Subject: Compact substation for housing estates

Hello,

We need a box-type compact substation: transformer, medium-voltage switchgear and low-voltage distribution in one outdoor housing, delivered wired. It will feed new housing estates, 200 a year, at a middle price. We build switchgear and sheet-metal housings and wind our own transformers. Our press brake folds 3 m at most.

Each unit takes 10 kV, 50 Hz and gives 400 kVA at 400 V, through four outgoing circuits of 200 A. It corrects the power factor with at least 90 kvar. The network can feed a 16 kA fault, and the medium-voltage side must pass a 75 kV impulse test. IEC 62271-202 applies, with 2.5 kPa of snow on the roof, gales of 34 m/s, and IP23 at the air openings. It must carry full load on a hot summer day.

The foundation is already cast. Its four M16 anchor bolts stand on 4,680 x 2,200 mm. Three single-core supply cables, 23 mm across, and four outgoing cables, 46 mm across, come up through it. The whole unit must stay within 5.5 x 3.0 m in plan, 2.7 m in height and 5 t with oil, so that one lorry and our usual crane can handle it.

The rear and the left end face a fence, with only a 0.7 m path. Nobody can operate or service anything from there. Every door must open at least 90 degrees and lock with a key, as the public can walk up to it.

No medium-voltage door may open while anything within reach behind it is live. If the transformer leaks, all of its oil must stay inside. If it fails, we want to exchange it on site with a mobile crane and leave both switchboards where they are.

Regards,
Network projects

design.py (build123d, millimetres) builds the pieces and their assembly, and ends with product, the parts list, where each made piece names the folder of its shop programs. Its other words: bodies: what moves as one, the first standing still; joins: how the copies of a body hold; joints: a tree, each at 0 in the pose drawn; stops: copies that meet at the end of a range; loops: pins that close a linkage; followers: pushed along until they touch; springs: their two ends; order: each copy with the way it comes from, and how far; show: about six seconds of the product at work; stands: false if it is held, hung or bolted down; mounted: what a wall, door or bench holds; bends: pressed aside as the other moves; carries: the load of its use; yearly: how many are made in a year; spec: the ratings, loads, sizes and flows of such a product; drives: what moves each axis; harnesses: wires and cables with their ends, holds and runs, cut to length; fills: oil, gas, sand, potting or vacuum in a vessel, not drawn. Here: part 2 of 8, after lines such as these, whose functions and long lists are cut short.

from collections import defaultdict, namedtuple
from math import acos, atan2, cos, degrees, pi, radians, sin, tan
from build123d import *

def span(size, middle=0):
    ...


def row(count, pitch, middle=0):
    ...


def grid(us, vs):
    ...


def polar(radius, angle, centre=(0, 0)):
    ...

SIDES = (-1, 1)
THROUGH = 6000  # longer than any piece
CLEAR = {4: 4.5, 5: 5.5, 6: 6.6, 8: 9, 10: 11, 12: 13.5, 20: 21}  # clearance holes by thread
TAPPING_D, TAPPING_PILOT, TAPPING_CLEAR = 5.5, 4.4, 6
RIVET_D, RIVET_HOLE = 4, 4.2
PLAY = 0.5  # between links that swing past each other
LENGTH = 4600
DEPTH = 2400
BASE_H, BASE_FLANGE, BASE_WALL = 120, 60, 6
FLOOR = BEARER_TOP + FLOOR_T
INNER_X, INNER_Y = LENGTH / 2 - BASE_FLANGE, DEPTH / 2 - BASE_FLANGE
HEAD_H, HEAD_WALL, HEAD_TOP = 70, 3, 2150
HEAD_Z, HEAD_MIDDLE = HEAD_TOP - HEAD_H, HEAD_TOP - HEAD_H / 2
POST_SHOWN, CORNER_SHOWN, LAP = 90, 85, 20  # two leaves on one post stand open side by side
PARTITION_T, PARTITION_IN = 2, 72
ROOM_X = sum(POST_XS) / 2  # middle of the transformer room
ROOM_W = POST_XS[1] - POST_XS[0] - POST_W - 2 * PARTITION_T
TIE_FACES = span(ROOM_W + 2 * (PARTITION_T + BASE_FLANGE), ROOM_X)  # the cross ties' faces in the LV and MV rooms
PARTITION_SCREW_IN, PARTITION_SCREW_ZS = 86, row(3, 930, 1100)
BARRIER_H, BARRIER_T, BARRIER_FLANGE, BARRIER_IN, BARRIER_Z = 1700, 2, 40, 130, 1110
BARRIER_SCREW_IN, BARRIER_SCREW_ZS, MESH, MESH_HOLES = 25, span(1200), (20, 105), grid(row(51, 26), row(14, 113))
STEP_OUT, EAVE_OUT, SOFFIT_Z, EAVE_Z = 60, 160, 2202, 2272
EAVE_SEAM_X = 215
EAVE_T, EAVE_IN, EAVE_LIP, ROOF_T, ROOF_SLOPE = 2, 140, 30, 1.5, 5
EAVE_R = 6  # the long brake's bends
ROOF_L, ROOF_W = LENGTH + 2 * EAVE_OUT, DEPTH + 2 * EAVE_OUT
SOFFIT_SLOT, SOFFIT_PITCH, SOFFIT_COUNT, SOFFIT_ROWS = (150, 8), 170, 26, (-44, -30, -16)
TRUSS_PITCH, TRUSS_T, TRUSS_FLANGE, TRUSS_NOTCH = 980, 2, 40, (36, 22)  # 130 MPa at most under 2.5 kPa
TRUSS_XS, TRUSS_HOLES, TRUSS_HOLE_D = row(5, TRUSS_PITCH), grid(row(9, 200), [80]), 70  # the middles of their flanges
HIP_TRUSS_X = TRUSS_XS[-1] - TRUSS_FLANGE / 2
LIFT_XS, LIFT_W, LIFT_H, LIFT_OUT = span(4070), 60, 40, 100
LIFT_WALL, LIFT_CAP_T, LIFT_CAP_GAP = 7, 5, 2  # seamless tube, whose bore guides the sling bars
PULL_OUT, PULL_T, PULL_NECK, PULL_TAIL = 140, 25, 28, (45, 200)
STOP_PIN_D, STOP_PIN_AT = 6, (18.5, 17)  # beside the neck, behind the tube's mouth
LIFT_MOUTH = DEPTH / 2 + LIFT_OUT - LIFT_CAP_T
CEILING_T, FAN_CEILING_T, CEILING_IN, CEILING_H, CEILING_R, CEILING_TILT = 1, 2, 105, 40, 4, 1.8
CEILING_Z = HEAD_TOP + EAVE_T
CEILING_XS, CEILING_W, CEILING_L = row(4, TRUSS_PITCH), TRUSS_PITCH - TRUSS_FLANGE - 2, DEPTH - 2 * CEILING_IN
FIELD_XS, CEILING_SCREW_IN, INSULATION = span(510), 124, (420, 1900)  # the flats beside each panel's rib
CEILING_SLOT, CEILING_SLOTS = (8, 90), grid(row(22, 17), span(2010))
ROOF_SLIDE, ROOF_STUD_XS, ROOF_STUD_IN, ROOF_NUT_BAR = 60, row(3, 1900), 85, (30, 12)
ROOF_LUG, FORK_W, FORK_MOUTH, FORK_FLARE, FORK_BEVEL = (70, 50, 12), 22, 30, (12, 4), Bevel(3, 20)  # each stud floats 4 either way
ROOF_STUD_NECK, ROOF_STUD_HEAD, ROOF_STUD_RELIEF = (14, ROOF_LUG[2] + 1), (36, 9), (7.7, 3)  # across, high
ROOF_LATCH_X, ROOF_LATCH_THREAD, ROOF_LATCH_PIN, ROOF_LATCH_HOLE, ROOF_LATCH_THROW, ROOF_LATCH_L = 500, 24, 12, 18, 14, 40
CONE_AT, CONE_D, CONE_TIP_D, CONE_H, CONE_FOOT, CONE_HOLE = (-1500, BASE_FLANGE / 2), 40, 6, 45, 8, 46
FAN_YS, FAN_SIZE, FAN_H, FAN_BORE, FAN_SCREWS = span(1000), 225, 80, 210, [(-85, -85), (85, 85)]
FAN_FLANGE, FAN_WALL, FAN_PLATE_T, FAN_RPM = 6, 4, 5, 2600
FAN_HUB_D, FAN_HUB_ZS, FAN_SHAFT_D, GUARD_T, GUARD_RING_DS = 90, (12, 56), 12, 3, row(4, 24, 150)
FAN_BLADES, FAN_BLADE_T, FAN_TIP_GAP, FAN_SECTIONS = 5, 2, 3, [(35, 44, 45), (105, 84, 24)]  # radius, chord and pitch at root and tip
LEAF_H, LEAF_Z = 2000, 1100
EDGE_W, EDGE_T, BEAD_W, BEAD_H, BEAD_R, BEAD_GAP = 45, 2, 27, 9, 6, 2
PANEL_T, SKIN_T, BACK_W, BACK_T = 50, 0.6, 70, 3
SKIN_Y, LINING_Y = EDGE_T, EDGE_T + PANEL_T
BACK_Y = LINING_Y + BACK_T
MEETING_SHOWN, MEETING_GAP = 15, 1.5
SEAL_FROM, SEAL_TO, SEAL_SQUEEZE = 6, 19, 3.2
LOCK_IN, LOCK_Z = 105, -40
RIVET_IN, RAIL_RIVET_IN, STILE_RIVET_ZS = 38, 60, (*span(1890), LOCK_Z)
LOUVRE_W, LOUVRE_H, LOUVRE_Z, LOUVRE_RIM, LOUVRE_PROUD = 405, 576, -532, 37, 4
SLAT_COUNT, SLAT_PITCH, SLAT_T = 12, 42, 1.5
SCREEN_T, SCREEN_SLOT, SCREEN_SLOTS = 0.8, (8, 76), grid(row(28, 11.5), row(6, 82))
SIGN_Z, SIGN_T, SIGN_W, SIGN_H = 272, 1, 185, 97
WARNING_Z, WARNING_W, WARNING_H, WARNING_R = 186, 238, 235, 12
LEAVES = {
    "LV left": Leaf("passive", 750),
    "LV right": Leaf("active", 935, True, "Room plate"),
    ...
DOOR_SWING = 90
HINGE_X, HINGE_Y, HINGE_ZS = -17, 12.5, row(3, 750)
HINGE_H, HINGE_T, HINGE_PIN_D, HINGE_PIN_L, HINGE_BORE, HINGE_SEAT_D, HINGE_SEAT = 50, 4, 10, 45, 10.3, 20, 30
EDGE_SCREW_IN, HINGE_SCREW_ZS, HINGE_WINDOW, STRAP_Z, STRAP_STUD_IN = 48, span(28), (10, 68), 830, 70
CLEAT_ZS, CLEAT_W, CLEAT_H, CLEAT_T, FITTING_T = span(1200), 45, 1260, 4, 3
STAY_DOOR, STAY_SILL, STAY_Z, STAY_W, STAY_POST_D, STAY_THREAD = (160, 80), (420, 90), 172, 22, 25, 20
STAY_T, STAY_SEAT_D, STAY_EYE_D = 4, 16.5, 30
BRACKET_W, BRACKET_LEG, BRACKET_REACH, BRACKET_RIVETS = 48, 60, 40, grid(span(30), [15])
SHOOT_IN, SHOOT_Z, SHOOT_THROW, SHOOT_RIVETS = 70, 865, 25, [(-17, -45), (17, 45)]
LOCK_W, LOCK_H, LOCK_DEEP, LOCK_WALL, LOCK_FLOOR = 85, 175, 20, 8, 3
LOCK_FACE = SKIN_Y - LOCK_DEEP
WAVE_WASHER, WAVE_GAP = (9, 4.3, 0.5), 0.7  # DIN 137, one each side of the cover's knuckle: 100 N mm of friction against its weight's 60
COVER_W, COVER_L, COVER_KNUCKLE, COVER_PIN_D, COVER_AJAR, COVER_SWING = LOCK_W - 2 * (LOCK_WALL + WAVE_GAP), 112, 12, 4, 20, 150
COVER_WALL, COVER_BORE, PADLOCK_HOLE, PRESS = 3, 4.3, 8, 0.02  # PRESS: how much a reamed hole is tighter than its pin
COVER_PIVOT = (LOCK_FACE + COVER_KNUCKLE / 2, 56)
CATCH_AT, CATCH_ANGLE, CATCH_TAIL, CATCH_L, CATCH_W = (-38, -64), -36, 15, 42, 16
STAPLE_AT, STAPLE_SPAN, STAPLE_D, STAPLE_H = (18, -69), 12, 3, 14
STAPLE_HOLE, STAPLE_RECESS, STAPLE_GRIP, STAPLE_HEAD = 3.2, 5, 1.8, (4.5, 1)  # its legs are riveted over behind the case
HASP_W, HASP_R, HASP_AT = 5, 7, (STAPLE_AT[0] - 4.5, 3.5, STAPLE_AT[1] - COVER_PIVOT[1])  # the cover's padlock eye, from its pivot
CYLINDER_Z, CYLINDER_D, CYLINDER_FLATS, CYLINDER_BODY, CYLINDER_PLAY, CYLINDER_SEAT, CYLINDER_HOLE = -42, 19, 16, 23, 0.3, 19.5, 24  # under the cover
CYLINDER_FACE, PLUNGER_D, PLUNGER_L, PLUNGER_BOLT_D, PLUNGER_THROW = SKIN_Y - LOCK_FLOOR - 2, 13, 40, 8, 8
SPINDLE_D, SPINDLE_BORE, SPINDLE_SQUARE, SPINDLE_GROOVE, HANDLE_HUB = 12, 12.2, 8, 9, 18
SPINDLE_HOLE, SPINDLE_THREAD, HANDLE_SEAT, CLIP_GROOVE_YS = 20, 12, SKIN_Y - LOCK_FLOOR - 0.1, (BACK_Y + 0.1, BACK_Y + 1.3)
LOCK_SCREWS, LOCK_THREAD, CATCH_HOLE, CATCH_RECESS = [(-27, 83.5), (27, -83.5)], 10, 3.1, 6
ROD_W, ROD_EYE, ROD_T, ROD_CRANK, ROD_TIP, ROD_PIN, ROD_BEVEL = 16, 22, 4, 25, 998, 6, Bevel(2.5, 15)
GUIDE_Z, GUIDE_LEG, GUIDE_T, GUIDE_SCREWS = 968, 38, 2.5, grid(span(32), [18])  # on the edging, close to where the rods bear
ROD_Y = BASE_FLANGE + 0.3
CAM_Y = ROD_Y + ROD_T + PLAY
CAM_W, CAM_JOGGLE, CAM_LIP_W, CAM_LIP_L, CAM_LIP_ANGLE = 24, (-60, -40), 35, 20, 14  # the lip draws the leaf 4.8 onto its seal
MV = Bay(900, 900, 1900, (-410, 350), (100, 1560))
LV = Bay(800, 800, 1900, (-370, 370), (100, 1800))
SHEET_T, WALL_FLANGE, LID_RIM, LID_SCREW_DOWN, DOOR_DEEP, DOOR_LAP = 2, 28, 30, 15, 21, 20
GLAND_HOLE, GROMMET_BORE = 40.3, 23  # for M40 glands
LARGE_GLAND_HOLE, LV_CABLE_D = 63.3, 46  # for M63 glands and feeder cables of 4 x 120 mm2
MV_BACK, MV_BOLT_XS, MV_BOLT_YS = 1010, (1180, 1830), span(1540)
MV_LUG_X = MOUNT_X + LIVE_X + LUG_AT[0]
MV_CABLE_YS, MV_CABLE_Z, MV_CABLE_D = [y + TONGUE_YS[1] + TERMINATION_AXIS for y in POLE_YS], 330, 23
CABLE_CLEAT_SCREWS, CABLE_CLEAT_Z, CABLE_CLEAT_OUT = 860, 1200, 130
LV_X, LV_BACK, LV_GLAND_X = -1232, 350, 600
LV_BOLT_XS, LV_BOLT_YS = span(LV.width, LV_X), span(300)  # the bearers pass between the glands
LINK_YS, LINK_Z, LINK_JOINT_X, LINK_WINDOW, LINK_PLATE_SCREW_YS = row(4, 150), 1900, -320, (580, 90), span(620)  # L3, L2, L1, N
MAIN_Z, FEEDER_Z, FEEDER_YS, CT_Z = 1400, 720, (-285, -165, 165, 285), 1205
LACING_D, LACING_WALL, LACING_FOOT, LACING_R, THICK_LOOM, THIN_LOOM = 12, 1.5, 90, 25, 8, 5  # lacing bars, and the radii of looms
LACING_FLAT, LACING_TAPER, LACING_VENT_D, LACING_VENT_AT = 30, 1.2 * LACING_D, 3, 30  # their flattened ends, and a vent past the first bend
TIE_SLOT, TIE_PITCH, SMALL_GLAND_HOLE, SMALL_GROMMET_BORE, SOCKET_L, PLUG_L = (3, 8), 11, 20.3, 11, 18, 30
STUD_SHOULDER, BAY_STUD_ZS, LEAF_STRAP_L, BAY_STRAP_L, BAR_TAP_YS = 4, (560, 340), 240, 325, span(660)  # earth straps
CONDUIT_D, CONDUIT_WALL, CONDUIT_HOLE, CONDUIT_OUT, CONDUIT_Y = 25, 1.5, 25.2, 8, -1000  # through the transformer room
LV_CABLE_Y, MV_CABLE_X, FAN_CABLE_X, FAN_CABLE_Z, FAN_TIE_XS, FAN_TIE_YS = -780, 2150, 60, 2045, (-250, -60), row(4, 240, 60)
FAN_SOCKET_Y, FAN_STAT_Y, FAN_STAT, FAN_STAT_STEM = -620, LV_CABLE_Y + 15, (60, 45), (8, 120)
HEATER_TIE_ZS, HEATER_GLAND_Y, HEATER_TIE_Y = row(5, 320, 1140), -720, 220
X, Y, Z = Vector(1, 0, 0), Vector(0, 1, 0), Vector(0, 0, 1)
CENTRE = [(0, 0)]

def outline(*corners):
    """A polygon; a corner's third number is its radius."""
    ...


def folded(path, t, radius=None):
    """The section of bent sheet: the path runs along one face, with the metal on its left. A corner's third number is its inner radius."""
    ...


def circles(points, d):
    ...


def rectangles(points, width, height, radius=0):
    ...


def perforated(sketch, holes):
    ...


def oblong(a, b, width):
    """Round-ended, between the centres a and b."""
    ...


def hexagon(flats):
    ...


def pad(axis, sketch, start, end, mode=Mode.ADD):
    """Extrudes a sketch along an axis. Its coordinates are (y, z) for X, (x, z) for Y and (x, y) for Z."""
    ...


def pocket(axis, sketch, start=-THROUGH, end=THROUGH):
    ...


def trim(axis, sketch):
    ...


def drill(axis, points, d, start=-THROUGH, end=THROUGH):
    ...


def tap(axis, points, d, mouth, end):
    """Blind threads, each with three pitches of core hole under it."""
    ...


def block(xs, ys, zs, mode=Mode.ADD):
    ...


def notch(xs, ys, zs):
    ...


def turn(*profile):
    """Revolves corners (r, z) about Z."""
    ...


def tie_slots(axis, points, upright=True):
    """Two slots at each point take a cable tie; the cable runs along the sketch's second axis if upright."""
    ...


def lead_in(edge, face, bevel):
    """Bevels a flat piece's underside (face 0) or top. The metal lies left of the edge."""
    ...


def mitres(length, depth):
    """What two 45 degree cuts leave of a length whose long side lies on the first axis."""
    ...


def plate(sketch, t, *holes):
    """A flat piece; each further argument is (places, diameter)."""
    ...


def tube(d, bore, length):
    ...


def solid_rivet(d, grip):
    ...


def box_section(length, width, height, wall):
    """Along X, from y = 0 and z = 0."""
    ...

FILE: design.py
def make_cross_tie():
    with BuildPart() as p:
        box_section(2 * INNER_Y, BASE_FLANGE, HEAD_H, HEAD_WALL)
        drill("Y", [(CONDUIT_Y, HEAD_H / 2)], CONDUIT_HOLE)
    return p.part


def lacing_bar(length, feet=2):
    """Tube along Z; its ends are bent toward +x and pressed flat, and lap what they are welded to."""
    low, high, bore = LACING_D / 2, length - LACING_D / 2, LACING_D - 2 * LACING_WALL
    flat_x, round_x = LACING_FOOT - LACING_FLAT, LACING_FOOT - LACING_FLAT - LACING_TAPER
    wide = pi * (LACING_D - LACING_WALL) / 2 + LACING_WALL
    with BuildPart() as p:
        with BuildLine(Plane.XZ):
            FilletPolyline([(round_x, low), (0, low), (0, high), (round_x, high)][:2 + feet], radius=LACING_R)
        sweep(Plane.YZ.offset(round_x) * perforated(*(circles([(0, low)], d) for d in (LACING_D, bore))))
        for axis, middle in ((low, LACING_WALL), (high, length - LACING_WALL))[:feet]:
            folds = grid(span(wide - 2 * LACING_WALL), [middle])
            for d, t, mode in ((LACING_D, 2 * LACING_WALL, Mode.ADD), (bore, 0.1, Mode.SUBTRACT)):
                loft([Plane.YZ.offset(round_x) * circles([(0, axis)], d), Plane.YZ.offset(flat_x) * oblong(*folds, t)], mode=mode)
            pad("X", oblong(*folds, 2 * LACING_WALL), flat_x, LACING_FOOT)
        drill("Y", [(0, low + LACING_R + LACING_VENT_AT)], LACING_VENT_D)
    return p.part


def make_lv_room_lacing_bar():
    return lacing_bar(INNER_X + TIE_FACES[0])


def make_mv_room_lacing_bar():
    return lacing_bar(INNER_X - TIE_FACES[1])


def make_mv_lamp_lacing_bar():
    return lacing_bar(2 * INNER_Y)


def make_conduit():
    return tube(CONDUIT_D, CONDUIT_D - 2 * CONDUIT_WALL, TIE_FACES[1] - TIE_FACES[0] + 2 * CONDUIT_OUT)


def make_earth_stud():
    with BuildPart() as p:
        turn((0, 0), (15, 0), (15, 2), (7, 2), (7, STUD_SHOULDER), (3, STUD_SHOULDER), (3, 14), (0, 14))
        pad("Z", hexagon(10), STUD_SHOULDER + 1, STUD_SHOULDER + 7)
    return p.part


def fork_edge():
    return grid([-FORK_MOUTH], span(ROOF_LUG[1])[::-1])


def make_roof_lug():
    """A fork that opens toward -x. Its bevel draws the stud's head under it."""
    (length, wide, t), (run, flare) = ROOF_LUG, FORK_FLARE
    mouth = [(-FORK_MOUTH, FORK_W / 2 + flare), (run - FORK_MOUTH, FORK_W / 2)]
    with BuildPart() as p:
        block((-FORK_MOUTH, length - FORK_MOUTH), span(wide), (0, t))
        pocket("Z", oblong((-FORK_MOUTH, 0), (0, 0), FORK_W))
        pocket("Z", outline(*[(x, -y) for x, y in mouth], *mouth[::-1]))
        lead_in(fork_edge(), 0, FORK_BEVEL)
    return p.part


def make_roof_latch_lug():
    return plate(rectangles(CENTRE, *ROOF_LUG[:2]), ROOF_LUG[2], (CENTRE, ROOF_LATCH_THREAD))


def make_roof_latch():
    with BuildPart() as p:
        pad("Z", circles(CENTRE, ROOF_LATCH_THREAD), 1 - ROOF_LUG[2], 0)
        pad("Z", hexagon(27), 0, 10)
        pad("Z", circles(CENTRE, 20), 10, ROOF_LATCH_L)
        drill("Z", CENTRE, ROOF_LATCH_PIN + 0.1)
    return p.part


def make_roof_latch_pin():
    """Pulled down and given a quarter turn, it rests withdrawn."""
    r, tip, knob = ROOF_LATCH_PIN / 2, 2 - ROOF_LATCH_THROW - ROOF_LUG[2], ROOF_LATCH_L
    with BuildPart() as p:
        turn((0, tip), (r - 1, tip), (r, tip + 1), (r, knob), (10, knob), (10, knob + 14), (16.5, knob + 18), (16.5, knob + 26, 3), (0, knob + 26))
    return p.part


def make_roof_cone():
    """Two of them lead the hanging roof onto the head rails from 20 aside, and guide it in their slots as it slides home."""
    with BuildPart() as p:
        turn((0, 0), (CONE_D / 2, 0), (CONE_D / 2, CONE_FOOT), (CONE_TIP_D / 2, CONE_H), (0, CONE_H))
    return p.part


def make_panel_cleat():
    return plate(rectangles([(LAP + CLEAT_W / 2, 0)], CLEAT_W, CLEAT_H), CLEAT_T, (grid([EDGE_SCREW_IN], CLEAT_ZS), TAPPING_CLEAR))


def partition_sheet():
    block(span(PARTITION_T), span(DEPTH - 2 * PARTITION_IN), (FLOOR, HEAD_TOP - 1))
    drill("X", grid(span(DEPTH - 2 * PARTITION_SCREW_IN), PARTITION_SCREW_ZS), CLEAR[5])
    drill("X", [(BARRIER_IN + BARRIER_SCREW_IN - DEPTH / 2, BARRIER_Z + z) for z in BARRIER_SCREW_ZS], TAPPING_PILOT)
    drill("X", [(CONDUIT_Y, HEAD_MIDDLE)], CONDUIT_HOLE + 1)


def make_lv_partition():
    with BuildPart() as p:
        partition_sheet()
        pocket("X", rectangles([(0, LINK_Z)], *LINK_WINDOW, 10))
        drill("X", grid(LINK_PLATE_SCREW_YS, [LINK_Z]), TAPPING_PILOT)
        drill("X", grid((FAN_SOCKET_Y, FAN_STAT_Y), [FAN_CABLE_Z]), SMALL_GLAND_HOLE)
    return p.part


def make_mv_partition():
    with BuildPart() as p:
        partition_sheet()
        drill("X", [(MV.width / 2 + y, FLOOR + MV_CABLE_Z) for y in MV_CABLE_YS], GLAND_HOLE)
        drill("X", grid(span(CABLE_CLEAT_SCREWS), [CABLE_CLEAT_Z]), TAPPING_PILOT)
        tie_slots("X", grid([CONDUIT_Y], HEATER_TIE_ZS))
    return p.part


def make_mesh_barrier():
    (a, b), field = span(ROOM_W), rectangles(CENTRE, ROOM_W - 4 * BARRIER_T, BARRIER_H)
    with BuildPart() as p:
        pad("Z", folded([(a, BARRIER_FLANGE), (a, 0), (b, 0), (b, BARRIER_FLANGE)], BARRIER_T), *span(BARRIER_H))
        pocket("Y", field)
        drill("X", grid([BARRIER_SCREW_IN], BARRIER_SCREW_ZS), TAPPING_CLEAR)
        mesh = perforated(field, rectangles(MESH_HOLES, *MESH))
        extrude(Plane.XZ * mesh, amount=BARRIER_T, dir=Y, clean=False)
    return p.part


# ---------------------------------------------------------------- roof


def eave(length, side_of_seam=0):
    """The stepped roof edge over a wall of that length; z = 0 lies on the head rail. A long side has two lengths, butt-welded."""
    t, relief, soffit, top = EAVE_T, EAVE_R + EAVE_T + 0.5, SOFFIT_Z - HEAD_TOP, EAVE_Z - HEAD_TOP - ROOF_T
    lip = (EAVE_LIP - EAVE_OUT, top + EAVE_LIP * tan(radians(ROOF_SLOPE)))
    with BuildPart() as p:
        pad("X", folded([lip, (-EAVE_OUT, top), (-EAVE_OUT, soffit), (-STEP_OUT, soffit), (-STEP_OUT, 0), (EAVE_IN, 0)], t, EAVE_R), *span(length + 2 * EAVE_OUT))
        trim("Z", Pos(0, -EAVE_OUT) * mitres(length + 2 * EAVE_OUT, EAVE_OUT + EAVE_IN))
        for out, low, high in ((STEP_OUT, 0, soffit), (EAVE_OUT, soffit, top)):  # the bends end in reliefs; the upright faces meet edge to edge
            for side in SIDES:
                notch((side * (length / 2 + out - relief), side * THROUGH), span(2 * relief, -out), (0, THROUGH))
            block(span(length + 2 * (out - t) - 0.6), (-out, t - out), (low + relief, high - relief))
        if side_of_seam:
            slots = [x for x in row(SOFFIT_COUNT, SOFFIT_PITCH) if abs(x - EAVE_SEAM_X) > SOFFIT_PITCH / 2]
            pocket("Z", rectangles(grid(slots, SOFFIT_ROWS), *SOFFIT_SLOT), 0, t)
            drill("Z", grid(ROOF_STUD_XS, [ROOF_STUD_IN]), CLEAR[10])
            drill("Z", [(ROOF_LATCH_X, ROOF_STUD_IN)], ROOF_LATCH_HOLE + 2)
            drill("Z", [(x + FIELD_XS[1], CEILING_SCREW_IN) for x in CEILING_XS], TAPPING_CLEAR)
            pocket("Z", oblong(*grid(span(ROOF_SLIDE, CONE_AT[0]), [CONE_AT[1]]), CONE_HOLE))
            for x in LIFT_XS:
                notch(span(LIFT_W + 0.4, x), (-STEP_OUT - relief, t - STEP_OUT), (soffit - LIFT_H - 0.2, soffit + t))
            notch((EAVE_SEAM_X, -side_of_seam * THROUGH), span(THROUGH), span(THROUGH))
        else:
            block(span(length - 2 * EAVE_IN), (EAVE_IN, LENGTH / 2 - HIP_TRUSS_X), (0, t))  # it runs on as the ceiling
    return p.part


def make_side_eave():
    return eave(LENGTH, -1)


def make_short_side_eave():
    return eave(LENGTH, 1)


def make_end_eave():
    return eave(DEPTH)


def make_roof_lifting_bar():
    aside, behind = STOP_PIN_AT
    with BuildPart() as p:
        box_section(2 * LIFT_MOUTH, LIFT_W, LIFT_H, LIFT_WALL)
        drill("Z", [(side * (LIFT_MOUTH - behind), LIFT_W / 2 + side * aside) for side in SIDES], STOP_PIN_D)
    return p.part


def make_sling_bar():
    """It pulls out of the lifting bar until its shoulder meets the pin. A sling then lies round its neck, behind the cap and clear of the eave."""
    shoulder = STOP_PIN_AT[1] + STOP_PIN_D / 2 + PULL_OUT
    half = [(PULL_NECK / 2, 0), (PULL_NECK / 2, shoulder, 2), (PULL_TAIL[0] / 2, shoulder), (PULL_TAIL[0] / 2, shoulder + PULL_TAIL[1], 8)]
    return plate(outline(*half, *[(-x, *more) for x, *more in half[::-1]]), PULL_T)


def make_stop_pin():
    return tube(STOP_PIN_D, 3.6, LIFT_H)


def make_lifting_bar_cap():
    return plate(rectangles(CENTRE, LIFT_W, LIFT_H - LIFT_CAP_GAP, 2), LIFT_CAP_T)


def make_roof_nut_plate():
    """One flat bar along each eave, which spreads the wind's lift to the studs. The latch enters the front one."""
    wide, t = ROOF_NUT_BAR
    return plate(rectangles(CENTRE, 2 * (ROOF_STUD_XS[-1] + wide), wide), t, (grid(ROOF_STUD_XS, [0]), 10), ([(ROOF_LATCH_X, 0)], ROOF_LATCH_HOLE))


def make_roof_stud():
    """Screwed up tight against the eave; its head hangs under a lug."""
    (neck, neck_l), (flats, head_h), (relief, relief_l), tip = ROOF_STUD_NECK, ROOF_STUD_HEAD, ROOF_STUD_RELIEF, -EAVE_T - ROOF_NUT_BAR[1]
    with BuildPart() as p:
        turn((0, tip), (4, tip), (5, tip + 1), (5, -relief_l), (relief / 2, -relief_l), (relief / 2, 0), (neck / 2, 0), (neck / 2, neck_l), (0, neck_l))
        pad("Z", hexagon(flats), neck_l, neck_l + head_h)
    return p.part


def truss(run):
    """Its feet stand over the head rails, and its ends carry the eaves. Its top follows the roof for that run from each edge."""
    half, foot, soffit = ROOF_W / 2 - EAVE_LIP - 5, DEPTH / 2 + STEP_OUT - EAVE_T, SOFFIT_Z - HEAD_TOP
    low, top = (EAVE_Z - ROOF_T - CEILING_Z + at * tan(radians(ROOF_SLOPE)) for at in (ROOF_W / 2 - half, run))
    (inner, outer), corner = span(TRUSS_NOTCH[0], DEPTH / 2 - ROOF_STUD_IN), EAVE_R + EAVE_T
    end = [(foot - corner, 0), (foot, corner), (foot, soffit), (half, soffit), (half, low)]
    ridge = grid(sorted(set(span(ROOF_W - 2 * run)), reverse=True), [top])
    with BuildPart() as p:
        pad("Y", folded([(0, top), (0, 0), (TRUSS_FLANGE, 0)], TRUSS_T), -inner, inner)
        for side in SIDES:
            block((0, TRUSS_T), (side * inner, side * half), (0, top))
            notch((0, TRUSS_T), (side * inner, side * outer), (0, TRUSS_NOTCH[1]))
        trim("X", outline(*end, *ridge, *[(-y, z) for y, z in end[::-1]]))
        drill("X", TRUSS_HOLES, TRUSS_HOLE_D)
    return p.part


def make_roof_truss():
    return truss(ROOF_W / 2)


def make_hip_truss():
    return truss(ROOF_L / 2 - HIP_TRUSS_X - TRUSS_T)


def roof_sheet(eave_length):
    """One face of the hip roof, lying flat with its eave on X."""
    rafter, ridge = ROOF_W / 2 / cos(radians(ROOF_SLOPE)), eave_length - ROOF_W
    top = [(ridge / 2, rafter), (-ridge / 2, rafter)] if ridge else [(0, rafter)]
    return plate(outline((-eave_length / 2, 0), (eave_length / 2, 0), *top), ROOF_T)


def make_roof_side_sheet():
    return roof_sheet(ROOF_L)


def make_roof_hip_sheet():
    return roof_sheet(ROOF_W)


def fan_screws(x):
    return [(x + dx, y + dy) for y in FAN_YS for dx, dy in FAN_SCREWS]


def ceiling_panel(t):
    """It spans from eave to eave on two flanges and a rib."""
    (a, b), h = span(CEILING_W), CEILING_H
    pad("Y", folded([(a, h), (a, 0), (-h, 0), (0, h - t), (h, 0), (b, 0), (b, h)], t, CEILING_R), *span(CEILING_L))
    drill("Z", list(zip(FIELD_XS[::-1], span(DEPTH - 2 * CEILING_SCREW_IN))), TAPPING_PILOT)


def make_lv_ceiling():
    """Its slots let the LV room's warm air into the roof."""
    with BuildPart() as p:
        ceiling_panel(CEILING_T)
        pocket("Z", rectangles([(field + x, y) for field in FIELD_XS for x, y in CEILING_SLOTS], *CEILING_SLOT))
    return p.part


def make_ceiling():
    with BuildPart() as p:
        ceiling_panel(CEILING_T)
        tie_slots("Z", [(x - CEILING_XS[1], FAN_YS[0]) for x in FAN_TIE_XS], upright=False)
    return p.part


def make_fan_ceiling():
    x = ROOM_X - CEILING_XS[2]
    with BuildPart() as p:
        ceiling_panel(FAN_CEILING_T)
        drill("Z", grid([x], FAN_YS), FAN_BORE)
        drill("Z", fan_screws(x), CLEAR[6])
        tie_slots("Z", grid([FAN_CABLE_X - CEILING_XS[2]], FAN_TIE_YS))
    return p.part


def make_mv_ceiling():
    """Its flaps lie over those of the MV board, and let an arc's gas into the roof."""
    with BuildPart() as p:
        ceiling_panel(CEILING_T)
        relief_flaps(MV_BACK + MV.depth / 2 - CEILING_XS[3])
    return p.part


def make_fan_plate():
    sheet = rectangles(CENTRE, FAN_SIZE + 35, 2 * FAN_YS[1] + FAN_SIZE + 35, 5)
    return plate(sheet, FAN_PLATE_T, (grid([0], FAN_YS), FAN_BORE), (fan_screws(0), 5))


def make_roof_insulation():
    """Rigid PIR foam board."""
    return plate(rectangles(CENTRE, *INSULATION), CEILING_H)


def make_roof_fan():
    with BuildPart() as p:
        pad("Z", rectangles(CENTRE, FAN_SIZE, FAN_SIZE, 20), 0, FAN_FLANGE)
        pad("Z", circles(CENTRE, FAN_BORE + 2 * FAN_WALL), 0, FAN_H)
        drill("Z", CENTRE, FAN_BORE)
        for d in GUARD_RING_DS:
            pad("Z", perforated(circles(CENTRE, d + GUARD_T), circles(CENTRE, d - GUARD_T)), FAN_H - GUARD_T, FAN_H)
        for angle in (45, 135):
            pad("Z", Rot(0, 0, angle) * rectangles(CENTRE, FAN_BORE + FAN_WALL, 2 * FAN_WALL), FAN_H - FAN_FLANGE, FAN_H)
        pad("Z", circles(CENTRE, FAN_HUB_D), FAN_HUB_ZS[1] + PLAY, FAN_H)
        pad("Z", circles(CENTRE, FAN_SHAFT_D), FAN_HUB_ZS[0] + FAN_WALL, FAN_H)
        drill("Z", FAN_SCREWS, CLEAR[5])
    return p.part


def make_fan_impeller():
    """Turning about +z, it blows toward -z."""
    with BuildPart() as p:
        for k in range(FAN_BLADES):
            spoke = Pos(0, 0, sum(FAN_HUB_ZS) / 2) * Rot(0, 0, 360 * k / FAN_BLADES)
            loft([spoke * (Plane.YZ.offset(r) * (Rot(0, 0, pitch) * rectangles(CENTRE, chord, FAN_BLADE_T))) for r, chord, pitch in FAN_SECTIONS])
        trim("Z", circles(CENTRE, FAN_BORE - 2 * FAN_TIP_GAP))
        pad("Z", circles(CENTRE, FAN_HUB_D), *FAN_HUB_ZS)
        drill("Z", CENTRE, FAN_SHAFT_D, FAN_HUB_ZS[0] + FAN_WALL)
    return p.part


# ---------------------------------------------------------------- leaves and wall panels


def green_middle(leaf):
    return (EDGE_W + leaf.width - (MEETING_SHOWN if leaf.kind == "passive" else EDGE_W)) / 2


def rail_rivet_xs(leaf):
    return RAIL_RIVET_IN, 2 * green_middle(leaf) - RAIL_RIVET_IN


def edging_rivets(leaf):
    stiles = grid((RIVET_IN, 2 * green_middle(leaf) - RIVET_IN), STILE_RIVET_ZS)
    return stiles + grid(rail_rivet_xs(leaf), span(LEAF_H - 2 * RIVET_IN))


def lining_fittings(leaf):
    """What is riveted to a leaf's inner skin: piece, x, z, 1 if upright or -1 if upside down, and its rivets."""
    stay_z = STAY_Z + STAY_T + PLAY - LEAF_Z
    fittings = {"fixed": [],
                "passive": [("Stay bracket", STAY_DOOR[0], stay_z, 1), *[("Shoot bolt case", leaf.width - SHOOT_IN, s * SHOOT_Z, s) for s in SIDES]],
                "active": [("Stay bracket", leaf.width - STAY_DOOR[0], stay_z, 1)]}
    return [(piece, x, z, up, [(x + up * dx, z + up * dz) for dx, dz in (SHOOT_RIVETS if piece == "Shoot bolt case" else BRACKET_RIVETS)])
            for piece, x, z, up in fittings[leaf.kind]]


def guide_screws():
    return [(LOCK_IN + dx, side * (GUIDE_Z - dz)) for side in SIDES for dx, dz in GUIDE_SCREWS]


def louvre_opening(layer):
    play, corner = (5, 7) if layer == "core" else (0.6, 0)
    return rectangles(CENTRE, *[size - 2 * (LOUVRE_RIM - EDGE_T) + play for size in (LOUVRE_W, LOUVRE_H)], corner)


def sandwich(name, layer):
    """A layer of a leaf, lying flat as seen from outside, with the leaf's left edge at x = 0."""
    leaf = LEAVES[name]
    right = leaf.width + LAP - EDGE_T if leaf.kind == "passive" else leaf.width - BEAD_W
    with BuildPart() as p:
        block((BEAD_W + PLAY, right - PLAY), span(LEAF_H - 2 * (BEAD_W + PLAY)), (0, PANEL_T - 2 * SKIN_T if layer == "core" else SKIN_T))
        if leaf.louvre:
            pocket("Z", Pos(green_middle(leaf), LOUVRE_Z) * louvre_opening(layer))
        if leaf.kind == "active":
            drill("Z", [(LOCK_IN, LOCK_Z)], SPINDLE_HOLE)
            drill("Z", [(LOCK_IN, LOCK_Z + CYLINDER_Z)], CYLINDER_HOLE)
            drill("Z", [(LOCK_IN + x, LOCK_Z + z) for x, z in LOCK_SCREWS], TAPPING_CLEAR)
        if layer == "skin":
            drill("Z", edging_rivets(leaf), RIVET_HOLE)
        if layer == "lining":
            for *_, rivets in lining_fittings(leaf):
                drill("Z", rivets, RIVET_HOLE)
        if layer != "skin":
            xs = {"passive": [EDGE_SCREW_IN], "active": [leaf.width - EDGE_SCREW_IN], "fixed": [EDGE_SCREW_IN, leaf.width - EDGE_SCREW_IN]}
            drill("Z", grid(xs[leaf.kind], CLEAT_ZS if leaf.kind == "fixed" else [*hinge_screw_zs(), STRAP_Z]), TAPPING_CLEAR)
            if leaf.kind == "active":
                drill("Z", guide_screws(), TAPPING_CLEAR)
    return p.part


def edging_section():
    """A channel for the sandwich, and a hollow bead that laps the frame and holds the seal: (from the leaf's edge, inward)."""
    t, web = EDGE_T, BEAD_W - EDGE_T
    return outline((0, -BEAD_GAP), (0, -BEAD_H, BEAD_R), (BEAD_W, -BEAD_H, BEAD_R), (BEAD_W, 0), (EDGE_W, 0), (EDGE_W, t), (BEAD_W, t),
                   (BEAD_W, LINING_Y), (BACK_W, LINING_Y), (BACK_W, BACK_Y), (web, BACK_Y),
                   (web, t - BEAD_H, BEAD_R - t), (t, t - BEAD_H, BEAD_R - t), (t, -BEAD_GAP))


def stile(screw_zs=(), hand=1):
    """As on a leaf's left edge; one for the right edge (hand -1) is fitted upside down."""
    with BuildPart() as p:
        pad("Z", edging_section(), *span(LEAF_H))
        trim("Y", Rot(0, 0, -90) * mitres(LEAF_H, BACK_W))
        drill("Y", [(RIVET_IN, hand * z) for z in STILE_RIVET_ZS], RIVET_HOLE, 0, EDGE_T)
        if screw_zs:
            drill("Y", [(EDGE_SCREW_IN, hand * z) for z in screw_zs], TAPPING_PILOT, LINING_Y, BACK_Y)
    return p.part


def hinge_screw_zs():
    return [z + dz for z, dz in grid(HINGE_ZS, HINGE_SCREW_ZS)]


def make_left_hinge_stile():
    return stile([*hinge_screw_zs(), STRAP_Z])


def make_right_hinge_stile():
    return stile([*hinge_screw_zs(), STRAP_Z], hand=-1)


def make_lock_stile():
    return stile()


def make_left_wall_stile():
    return stile(CLEAT_ZS)


def make_right_wall_stile():
    return stile(CLEAT_ZS, hand=-1)


def meeting_section():
    t, w = EDGE_T, LAP + MEETING_SHOWN
    return outline((0, 0), (w, 0), (w, t), (t, t), (t, LINING_Y), (w, LINING_Y), (w, BACK_Y), (0, BACK_Y))


def make_meeting_stile():
    """A plain channel, on which the other leaf's bead shuts. It is fitted upside down."""
    t, w, length = EDGE_T, LAP + MEETING_SHOWN, LEAF_H - 2 * (BEAD_W - EDGE_T)
    with BuildPart() as p:
        pad("Z", meeting_section(), *span(length))
        trim("Y", Rot(0, 0, -90) * mitres(length, w))
        drill("Y", [(w - EDGE_W + RIVET_IN, -z) for z in STILE_RIVET_ZS], RIVET_HOLE, 0, t)
    return p.part


def rail_length(leaf):
    return leaf.width + (LAP + BEAD_W - EDGE_T if leaf.kind == "passive" else 0)

def rail(name, top=False):
    """Along X, with the leaf's edge on z = 0."""
    leaf = LEAVES[name]
    length = rail_length(leaf)
    with BuildPart() as p:
        extrude(Plane((0, 0, 0), x_dir=Z, z_dir=-X) * edging_section(), amount=length, dir=X)
        trim("Y", Pos(length / 2, 0) * mitres(length, BACK_W))
        if leaf.kind == "passive":
            notch((leaf.width - MEETING_GAP, length), (-BEAD_H, 0), (0, BACK_W))  # room for the other leaf's bead
        drill("Y", grid(rail_rivet_xs(leaf), [RIVET_IN]), RIVET_HOLE, 0, EDGE_T)
        if leaf.kind == "active":
            drill("Y", [(x, LEAF_H / 2 + z) for x, z in guide_screws() if z < 0], TAPPING_PILOT, LINING_Y, BACK_Y)
        if top:
            mirror(about=Plane.XY, mode=Mode.REPLACE)
    return p.part


def seal(name):
    leaf = LEAVES[name]
    outer, inner = (leaf.width - MEETING_GAP,) * 2 if leaf.kind == "passive" else (leaf.width - SEAL_FROM, leaf.width - SEAL_TO)
    ys = (EDGE_T - BEAD_H, SEAL_SQUEEZE)
    with BuildPart() as p:
        block((SEAL_FROM, outer), ys, span(LEAF_H - 2 * SEAL_FROM))
        notch((SEAL_TO, inner), ys, span(LEAF_H - 2 * SEAL_TO))
    return p.part


def make_lv_left_skin():
    return sandwich("LV left", "skin")


def make_lv_left_core():
    return sandwich("LV left", "core")


def make_lv_left_lining():
    return sandwich("LV left", "lining")


def make_lv_left_rail():
    return rail("LV left")


def make_lv_left_top_rail():
    return rail("LV left", top=True)


def make_lv_left_seal():
    return seal("LV left")


def make_lv_right_skin():
    return sandwich("LV right", "skin")


def make_lv_right_core():
    return sandwich("LV right", "core")


def make_lv_right_lining():
    return sandwich("LV right", "lining")


def make_lv_right_rail():
    return rail("LV right")


def make_lv_right_top_rail():
    return rail("LV right", top=True)


def make_lv_right_seal():
    return seal("LV right")


def make_tr_left_skin():
    return sandwich("TR left", "skin")


def make_tr_left_core():
    return sandwich("TR left", "core")


def make_tr_left_lining():
    return sandwich("TR left", "lining")


def make_tr_left_rail():
    return rail("TR left")


def make_tr_left_top_rail():
    return rail("TR left", top=True)


def make_tr_left_seal():
    return seal("TR left")


def make_tr_right_skin():
    return sandwich("TR right", "skin")


def make_tr_right_core():
    return sandwich("TR right", "core")


def make_tr_right_lining():
    return sandwich("TR right", "lining")


def make_tr_right_rail():
    return rail("TR right")


def make_tr_right_top_rail():
    return rail("TR right", top=True)


def make_tr_right_seal():
    return seal("TR right")


def make_mv_left_skin():
    return sandwich("MV left", "skin")


def make_mv_left_core():
    return sandwich("MV left", "core")


def make_mv_left_lining():
    return sandwich("MV left", "lining")


def make_mv_left_rail():
    return rail("MV left")


def make_mv_left_top_rail():
    return rail("MV left", top=True)


def make_mv_left_seal():
    return seal("MV left")


def make_mv_right_skin():
    return sandwich("MV right", "skin")


def make_mv_right_core():
    return sandwich("MV right", "core")


def make_mv_right_lining():
    return sandwich("MV right", "lining")


def make_mv_right_rail():
    return rail("MV right")


def make_mv_right_top_rail():
    return rail("MV right", top=True)


def make_mv_right_seal():
    return seal("MV right")


def make_mv_wall_skin():
    return sandwich("MV wall", "skin")


def make_mv_wall_core():
    return sandwich("MV wall", "core")


def make_mv_wall_lining():
    return sandwich("MV wall", "lining")


def make_mv_wall_rail():
    return rail("MV wall")


def make_mv_wall_seal():
    return seal("MV wall")


def make_lv_wall_skin():
    return sandwich("LV wall", "skin")


def make_lv_wall_core():
    return sandwich("LV wall", "core")


def make_lv_wall_lining():
    return sandwich("LV wall", "lining")


def make_lv_wall_rail():
    return rail("LV wall")


def make_lv_wall_seal():
    return seal("LV wall")


def make_tr_wall_skin():
    return sandwich("TR wall", "skin")


def make_tr_wall_core():
    return sandwich("TR wall", "core")


def make_tr_wall_lining():
    return sandwich("TR wall", "lining")


def make_tr_wall_rail():
    return rail("TR wall")


def make_tr_wall_seal():
    return seal("TR wall")


def make_end_wall_skin():
    return sandwich("End wall", "skin")


def make_end_wall_core():
    return sandwich("End wall", "core")


def make_end_wall_lining():
    return sandwich("End wall", "lining")


def make_end_wall_rail():
    return rail("End wall")


def make_end_wall_seal():
    return seal("End wall")


def louvre_section():
    rim, t = LOUVRE_RIM, EDGE_T
    return outline((0, 0), (rim - t, 0), (rim - t, -PANEL_T), (rim, -PANEL_T), (rim, LOUVRE_PROUD, 1), (0, LOUVRE_PROUD, 3))


def louvre_frame(length):
    """Along X, with its outer edge on y = 0 and the skin at z = 0."""
    with BuildPart() as p:
        pad("X", louvre_section(), *span(length))
        trim("Z", mitres(length, LOUVRE_RIM))
    return p.part


def make_louvre_rail():
    return louvre_frame(LOUVRE_W)


def make_louvre_stile():
    return louvre_frame(LOUVRE_H)


def slat_section():
    return folded([(0, 0), (0, 11), (30, SLAT_PITCH - 4), (40, SLAT_PITCH - 4)], SLAT_T, 12)


def make_louvre_slat():
    with BuildPart() as p:
        pad("X", slat_section(), *span(LOUVRE_W - 2 * LOUVRE_RIM))
    return p.part


def make_louvre_screen():
    return plate(perforated(rectangles(CENTRE, LOUVRE_W - 40, LOUVRE_H - 40), rectangles(SCREEN_SLOTS, *SCREEN_SLOT)), SCREEN_T)


def make_room_plate():
    return plate(rectangles(CENTRE, SIGN_W, SIGN_H, 2), SIGN_T)


def make_warning_plate():
    return plate(outline((-WARNING_W / 2, 0, WARNING_R), (WARNING_W / 2, 0, WARNING_R), (0, WARNING_H, WARNING_R)), SIGN_T)


# ---------------------------------------------------------------- hinges, stays and locks


def make_hinge_arm():
    """Cranked, so that it swings round the post's edge. Its curled sleeve is on Z."""
    r, back = HINGE_BORE / 2, BACK_Y - HINGE_Y
    with BuildPart() as p:
        pad("Z", circles(CENTRE, HINGE_BORE + 2 * HINGE_T), *span(HINGE_H))
        drill("Z", CENTRE, HINGE_BORE)
        notch((-HINGE_SEAT_D, 0), (0, HINGE_SEAT_D), span(HINGE_H))
        pad("Z", folded([(-r, 0), (-r, back), (BACK_W - HINGE_X - 5, back)], HINGE_T), *span(HINGE_H))
        drill("Y", grid([EDGE_SCREW_IN - HINGE_X], HINGE_SCREW_ZS), TAPPING_CLEAR)
    return p.part


def make_hinge_pin():
    """A weld-on pintle, whose shoulder carries the arm."""
    r, seat = HINGE_PIN_D / 2, HINGE_SEAT_D / 2
    with BuildPart() as p:
        turn((0, -HINGE_SEAT), (seat, -HINGE_SEAT), (seat, 0), (r, 0), (r, HINGE_PIN_L - 2), (r - 1, HINGE_PIN_L), (0, HINGE_PIN_L))
    return p.part


def stay_reach(swing):
    """From the stay's pivot on the leaf to its screw on the sill."""
    hinge = Vector(HINGE_X, HINGE_Y)
    return Vector(STAY_SILL) - hinge - (Vector(STAY_DOOR) - hinge).rotate(Axis.Z, -swing)


def make_wind_stay():
    """The wing screw clamps it anywhere; with the leaf wide open, its boss sinks into the eye and locks it."""
    shut, wide = stay_reach(0).length, stay_reach(DOOR_SWING).length
    seat = (wide - (STAY_SEAT_D - 8.2) / 2, 0)
    with BuildPart() as p:
        pad("Z", oblong((0, 0), seat, STAY_W), 0, STAY_T)
        pad("Z", circles([seat], STAY_EYE_D), 0, STAY_T)
        pocket("Z", oblong((shut - 12, 0), seat, 8.4))
        drill("Z", [seat], STAY_SEAT_D)
        drill("Z", CENTRE, ROD_PIN + 0.3)
    return p.part


def leaf_bracket(leg, reach, t):
    """An angle that stands on z = 0 against the leaf at y = 0."""
    pad("X", folded([(0, leg), (0, 0), (reach, 0)], t), *span(BRACKET_W))


def make_stay_bracket():
    with BuildPart() as p:
        leaf_bracket(BRACKET_LEG, BRACKET_REACH, FITTING_T)
        drill("Y", BRACKET_RIVETS, RIVET_HOLE)
        drill("Z", [(0, STAY_DOOR[1] - LINING_Y)], ROD_PIN + 0.1)
    return p.part


def make_stay_post():
    with BuildPart() as p:
        pad("Z", circles(CENTRE, STAY_POST_D), FLOOR - STAY_Z, 0)
        tap("Z", CENTRE, 8, 0, -STAY_THREAD)
    return p.part


def make_wing_screw():
    with BuildPart() as p:
        turn((0, -16), (4, -16), (4, 0), (8, 0), (6.5, 10), (0, 10))
        pad("Y", outline((-6, 3), (6, 3), (19, 14), (15, 20), (0, 9), (-15, 20), (-19, 14)), *span(3))
    return p.part


def make_stay_rivet():
    return solid_rivet(ROD_PIN, STAY_T + FITTING_T + PLAY)


def make_rod_rivet():
    return solid_rivet(ROD_PIN, ROD_T + FITTING_T + PLAY)


def make_catch_rivet():
    return solid_rivet(3, LOCK_DEEP)


def make_shoot_bolt_case():
    y = ROD_Y + 5 - LINING_Y
    with BuildPart() as p:
        block(span(46), (0, FITTING_T), span(120))
        block(span(16), (0, y + 8), span(120))
        drill("Z", [(0, y)], 10.3)
        pocket("Y", oblong((0, -SHOOT_THROW), (0, 0), 6.2), y, y + 8)
        drill("Y", SHOOT_RIVETS, RIVET_HOLE)
    return p.part


def make_shoot_bolt():
    y = ROD_Y + 5 - LINING_Y
    with BuildPart() as p:
        pad("Z", circles([(0, y)], 10), -55, LEAF_H / 2 - SHOOT_Z - 2)
        pad("Y", circles(CENTRE, 6), y, y + 12)
        pad("Y", circles(CENTRE, 14), y + 12, y + 20)
    return p.part


def staple_legs():
    return grid([STAPLE_AT[0]], span(STAPLE_SPAN, STAPLE_AT[1]))


def lock_outline():
    return rectangles(CENTRE, LOCK_W, LOCK_H, 4)


def lock_recess():
    return rectangles(CENTRE, LOCK_W - 2 * LOCK_WALL, LOCK_H - 2 * LOCK_WALL, 4.5)  # round corners


def make_lock_case():
    with BuildPart() as p:
        pad("Y", lock_outline(), LOCK_FACE, SKIN_Y)
        pocket("Y", lock_recess(), LOCK_FACE, SKIN_Y - LOCK_FLOOR)
        drill("Y", CENTRE, SPINDLE_BORE)
        drill("Y", [(0, CYLINDER_Z)], CYLINDER_SEAT)
        tap("Y", LOCK_SCREWS, 4, SKIN_Y, SKIN_Y - LOCK_THREAD)
        drill("Y", staple_legs(), STAPLE_HOLE)
        drill("Y", staple_legs(), STAPLE_RECESS, SKIN_Y - LOCK_FLOOR + STAPLE_GRIP, SKIN_Y)
        drill("Y", [CATCH_AT], CATCH_HOLE)
        drill("Y", [CATCH_AT], CATCH_RECESS, SKIN_Y - FITTING_T, SKIN_Y)
        drill("X", [COVER_PIVOT], COVER_PIN_D - PRESS)
    return p.part


def cover_section():
    r, back = COVER_KNUCKLE / 2, SKIN_Y - LOCK_FLOOR - COVER_PIVOT[0]
    with BuildSketch(mode=Mode.PRIVATE) as sketch:
        add(outline((-r, 0), (-r, -COVER_L, 2), (back, -COVER_L), (back, -30), (r, 0)))
        Circle(r)
        add(oblong((HASP_AT[1], HASP_R - COVER_L), HASP_AT[1:], 2 * HASP_R))
    return sketch.sketch


def cover_hollow():
    return rectangles([(0, -COVER_L / 2 - 3)], COVER_W - 2 * COVER_WALL, COVER_L - 12, 4.5)


def make_lock_cover():
    """It hangs from its pin on X. Shut, its eye stands beside the staple, and a padlock's shackle passes straight through both."""
    with BuildPart() as p:
        pad("X", cover_section(), *span(COVER_W))
        pocket("Y", cover_hollow(), COVER_WALL - COVER_KNUCKLE / 2)
        drill("X", CENTRE, COVER_BORE)
        for side, flank in zip(SIDES, span(HASP_W, HASP_AT[0])):
            notch((flank, side * COVER_W), span(2 * LOCK_DEEP), (-COVER_L, -LOCK_H))
        drill("X", [HASP_AT[1:]], PADLOCK_HOLE)
    return p.part


def make_cover_washer():
    return tube(*WAVE_WASHER)


def cylinder_tail(play=0):
    """Round with two flats."""
    with BuildSketch(mode=Mode.PRIVATE) as sketch:
        with Locations((0, CYLINDER_Z)):
            Circle((CYLINDER_D + play) / 2)
            Rectangle(CYLINDER_FLATS + play, 2 * CYLINDER_D, mode=Mode.INTERSECT)
    return sketch.sketch


def make_lock_cylinder():
    """Its shoulders lie between the case and the back plate, whose hole keeps it from turning."""
    at = [(0, CYLINDER_Z)]
    with BuildPart() as p:
        pad("Y", circles(at, CYLINDER_D), CYLINDER_FACE, SKIN_Y)
        pad("Y", circles(at, CYLINDER_BODY), SKIN_Y, LINING_Y)
        pad("Y", cylinder_tail(), LINING_Y, BACK_Y)
        drill("Y", at, PLUNGER_D + 0.1, CYLINDER_FACE, CYLINDER_FACE + PLUNGER_L)
        drill("Y", at, PLUNGER_BOLT_D + 0.1)
    return p.part


def make_lock_plunger():
    """Pushed in, its bolt stands in the lower rod and bars the handle; the key lets it spring out."""
    at = [(0, CYLINDER_Z)]
    with BuildPart() as p:
        pad("Y", circles(at, PLUNGER_BOLT_D), CYLINDER_FACE, ROD_Y + ROD_T + PLAY)
        chamfer(p.edges().group_by(Axis.Y)[-1], 0.5)
        pad("Y", circles(at, PLUNGER_D), CYLINDER_FACE, CYLINDER_FACE + PLUNGER_L)
        pocket("Y", rectangles(at, 2, 8), CYLINDER_FACE, CYLINDER_FACE + 25)  # keyway
    return p.part


def make_cover_pin():
    return plate(circles(CENTRE, COVER_PIN_D), 80)


def make_cover_catch():
    return plate(rectangles([((CATCH_L - CATCH_TAIL) / 2, 0)], CATCH_L + CATCH_TAIL, CATCH_W, 3), FITTING_T, (CENTRE, CATCH_HOLE))


def staple_wire(leg):
    r = STAPLE_SPAN / 2
    with BuildPart() as p:
        with BuildLine(Plane.YZ):
            Line((-r, -leg), (-r, STAPLE_H - r))
            ThreePointArc((-r, STAPLE_H - r), (0, STAPLE_H), (r, STAPLE_H - r))
            Line((r, STAPLE_H - r), (r, -leg))
        sweep(Pos(0, -r, -leg) * circles(CENTRE, STAPLE_D))
    return p.part


def make_padlock_staple():
    head, high = STAPLE_HEAD
    with BuildPart() as p:
        add(staple_wire(STAPLE_GRIP))
        pad("Z", circles(grid([0], span(STAPLE_SPAN)), head), -STAPLE_GRIP - high, -STAPLE_GRIP)
    return p.part


def make_lock_handle():
    seat, end = HANDLE_SEAT, CAM_Y + FITTING_T - 0.2
    with BuildSketch(mode=Mode.PRIVATE) as grip:
        add([oblong((0, -21), (0, 21), 10), circles(CENTRE, HANDLE_HUB)])
        fillet([corner for corner in grip.vertices() if 1 < abs(corner.Y) < HANDLE_HUB / 2], 5)
    with BuildPart() as p:
        pad("Y", grip.sketch, seat - 13, seat)
        fillet(p.edges().group_by(Axis.Y)[0], 2)
        pad("Y", circles(CENTRE, SPINDLE_D), seat, CLIP_GROOVE_YS[0])
        pad("Y", circles(CENTRE, SPINDLE_GROOVE), *CLIP_GROOVE_YS)
        pad("Y", circles(CENTRE, SPINDLE_D), CLIP_GROOVE_YS[1], CAM_Y)
        pad("Y", rectangles(CENTRE, SPINDLE_SQUARE, SPINDLE_SQUARE), CAM_Y, end)
        tap("Y", CENTRE, 5, end, end - SPINDLE_THREAD)
    return p.part


def e_clip(groove, outside, t):
    with BuildPart() as p:
        pad("Z", circles(CENTRE, outside), 0, t)
        drill("Z", CENTRE, groove)
        notch((0, outside), span(0.84 * groove), (0, t))
    return p.part


def make_spindle_clip():
    return e_clip(SPINDLE_GROOVE, 18.5, 1.1)


def make_lock_back_plate():
    """Its tab stops the cam at both ends of its quarter turn."""
    tab = 13.1
    with BuildPart() as p:
        pad("Y", rectangles(CENTRE, 2 * (LOCK_IN - BACK_W - 1), LOCK_H + 8, 4), LINING_Y, BACK_Y)
        notch((tab - BACK_T, LOCK_W), (LINING_Y, BACK_Y), (tab - BACK_T, ROD_CRANK + BACK_T))
        pad("Z", folded([(0, LINING_Y), (tab + BACK_T, LINING_Y), (tab + BACK_T, CAM_Y + FITTING_T)], BACK_T), tab, ROD_CRANK)
        drill("Y", CENTRE, SPINDLE_BORE + 0.1)
        pocket("Y", cylinder_tail(CYLINDER_PLAY))
        drill("Y", LOCK_SCREWS, CLEAR[4])
    return p.part


def make_lock_cam():
    """Its two ears work the rods; its cranked tongue rides up behind the meeting stile on a sloping lip."""
    w, tongue, ear = CAM_W / 2, BACK_Y + 0.3, ROD_CRANK + CAM_W / 2
    root = (tongue + FITTING_T, w + 1)
    with BuildPart() as p:
        pad("Z", folded([(-LOCK_IN, tongue), *zip(CAM_JOGGLE, (tongue, CAM_Y)), (w, CAM_Y)], FITTING_T), -ear, ear)
        trim("Y", outline((-LOCK_IN, -w, 8), (-w, -w, 5), (-w, -ear, 10), (w, -ear, 10), (w, ear, 10), (-w, ear, 10), (-w, w, 5), (-LOCK_IN, w)))
        pad("X", folded([(root[0], 0), root, polar(CAM_LIP_L, 90 - CAM_LIP_ANGLE, root)], FITTING_T), -LOCK_IN, CAM_LIP_W - LOCK_IN)
        pocket("Y", rectangles(CENTRE, SPINDLE_SQUARE + 0.2, SPINDLE_SQUARE + 0.2))
        drill("Y", grid([0], span(2 * ROD_CRANK)), ROD_PIN + 0.1)
    return p.part


def rod_tip(up):
    return grid(span(ROD_W)[::-1], [ROD_TIP - up * LOCK_Z - ROD_CRANK])


def lock_rod(up):
    """The lower one has a second hole, for the cylinder's bolt."""
    eye, barred = ROD_EYE / 2, 0 if up > 0 else -CYLINDER_Z - ROD_CRANK
    side = [(eye, -eye, 6), (eye, barred + eye, 6), (ROD_W / 2, barred + 2 * eye, 6), (*rod_tip(up)[0], 5)]
    with BuildPart() as p:
        pad("Z", outline(*side, *[(-u, v, r) for u, v, r in side[::-1]]), 0, ROD_T)
        drill("Z", CENTRE, ROD_PIN + 0.3)
        if barred:
            drill("Z", [(0, barred)], PLUNGER_BOLT_D + 1)
        lead_in(rod_tip(up), ROD_T, ROD_BEVEL)
    return p.part


def make_upper_lock_rod():
    return lock_rod(1)


def make_lower_lock_rod():
    return lock_rod(-1)


def guide_slot():
    return oblong(*grid(span(ROD_W - 1), [ROD_Y + ROD_T / 2 - BACK_Y]), ROD_T + 0.5)


def make_rod_guide():
    with BuildPart() as p:
        leaf_bracket(GUIDE_LEG, 18, GUIDE_T)
        drill("Y", GUIDE_SCREWS, TAPPING_CLEAR)
        pocket("Z", guide_slot(), 0, GUIDE_T)
    return p.part


# ---------------------------------------------------------------- switchboard shells


def board_floor(bay, bolts, glands, hole):
    return plate(rectangles([(bay.depth / 2, 0)], bay.depth, 2 * bay.width + SHEET_T), SHEET_T, (bolts, CLEAR[10]), (glands, hole))


def mv_glands():
    return [(MV_LUG_X, y - MV.width / 2) for y in MV_CABLE_YS]


def lv_glands():
    return [(LV_GLAND_X, y + LV.width / 2) for y in FEEDER_YS]


def make_mv_board_floor():
    return board_floor(MV, [(x - MV_BACK, y) for x, y in grid(MV_BOLT_XS, MV_BOLT_YS)], mv_glands(), GLAND_HOLE)


def make_lv_board_floor():
    return board_floor(LV, [(LV_BACK - y, x - LV_X) for x, y in grid(LV_BOLT_XS, LV_BOLT_YS)], lv_glands(), LARGE_GLAND_HOLE)
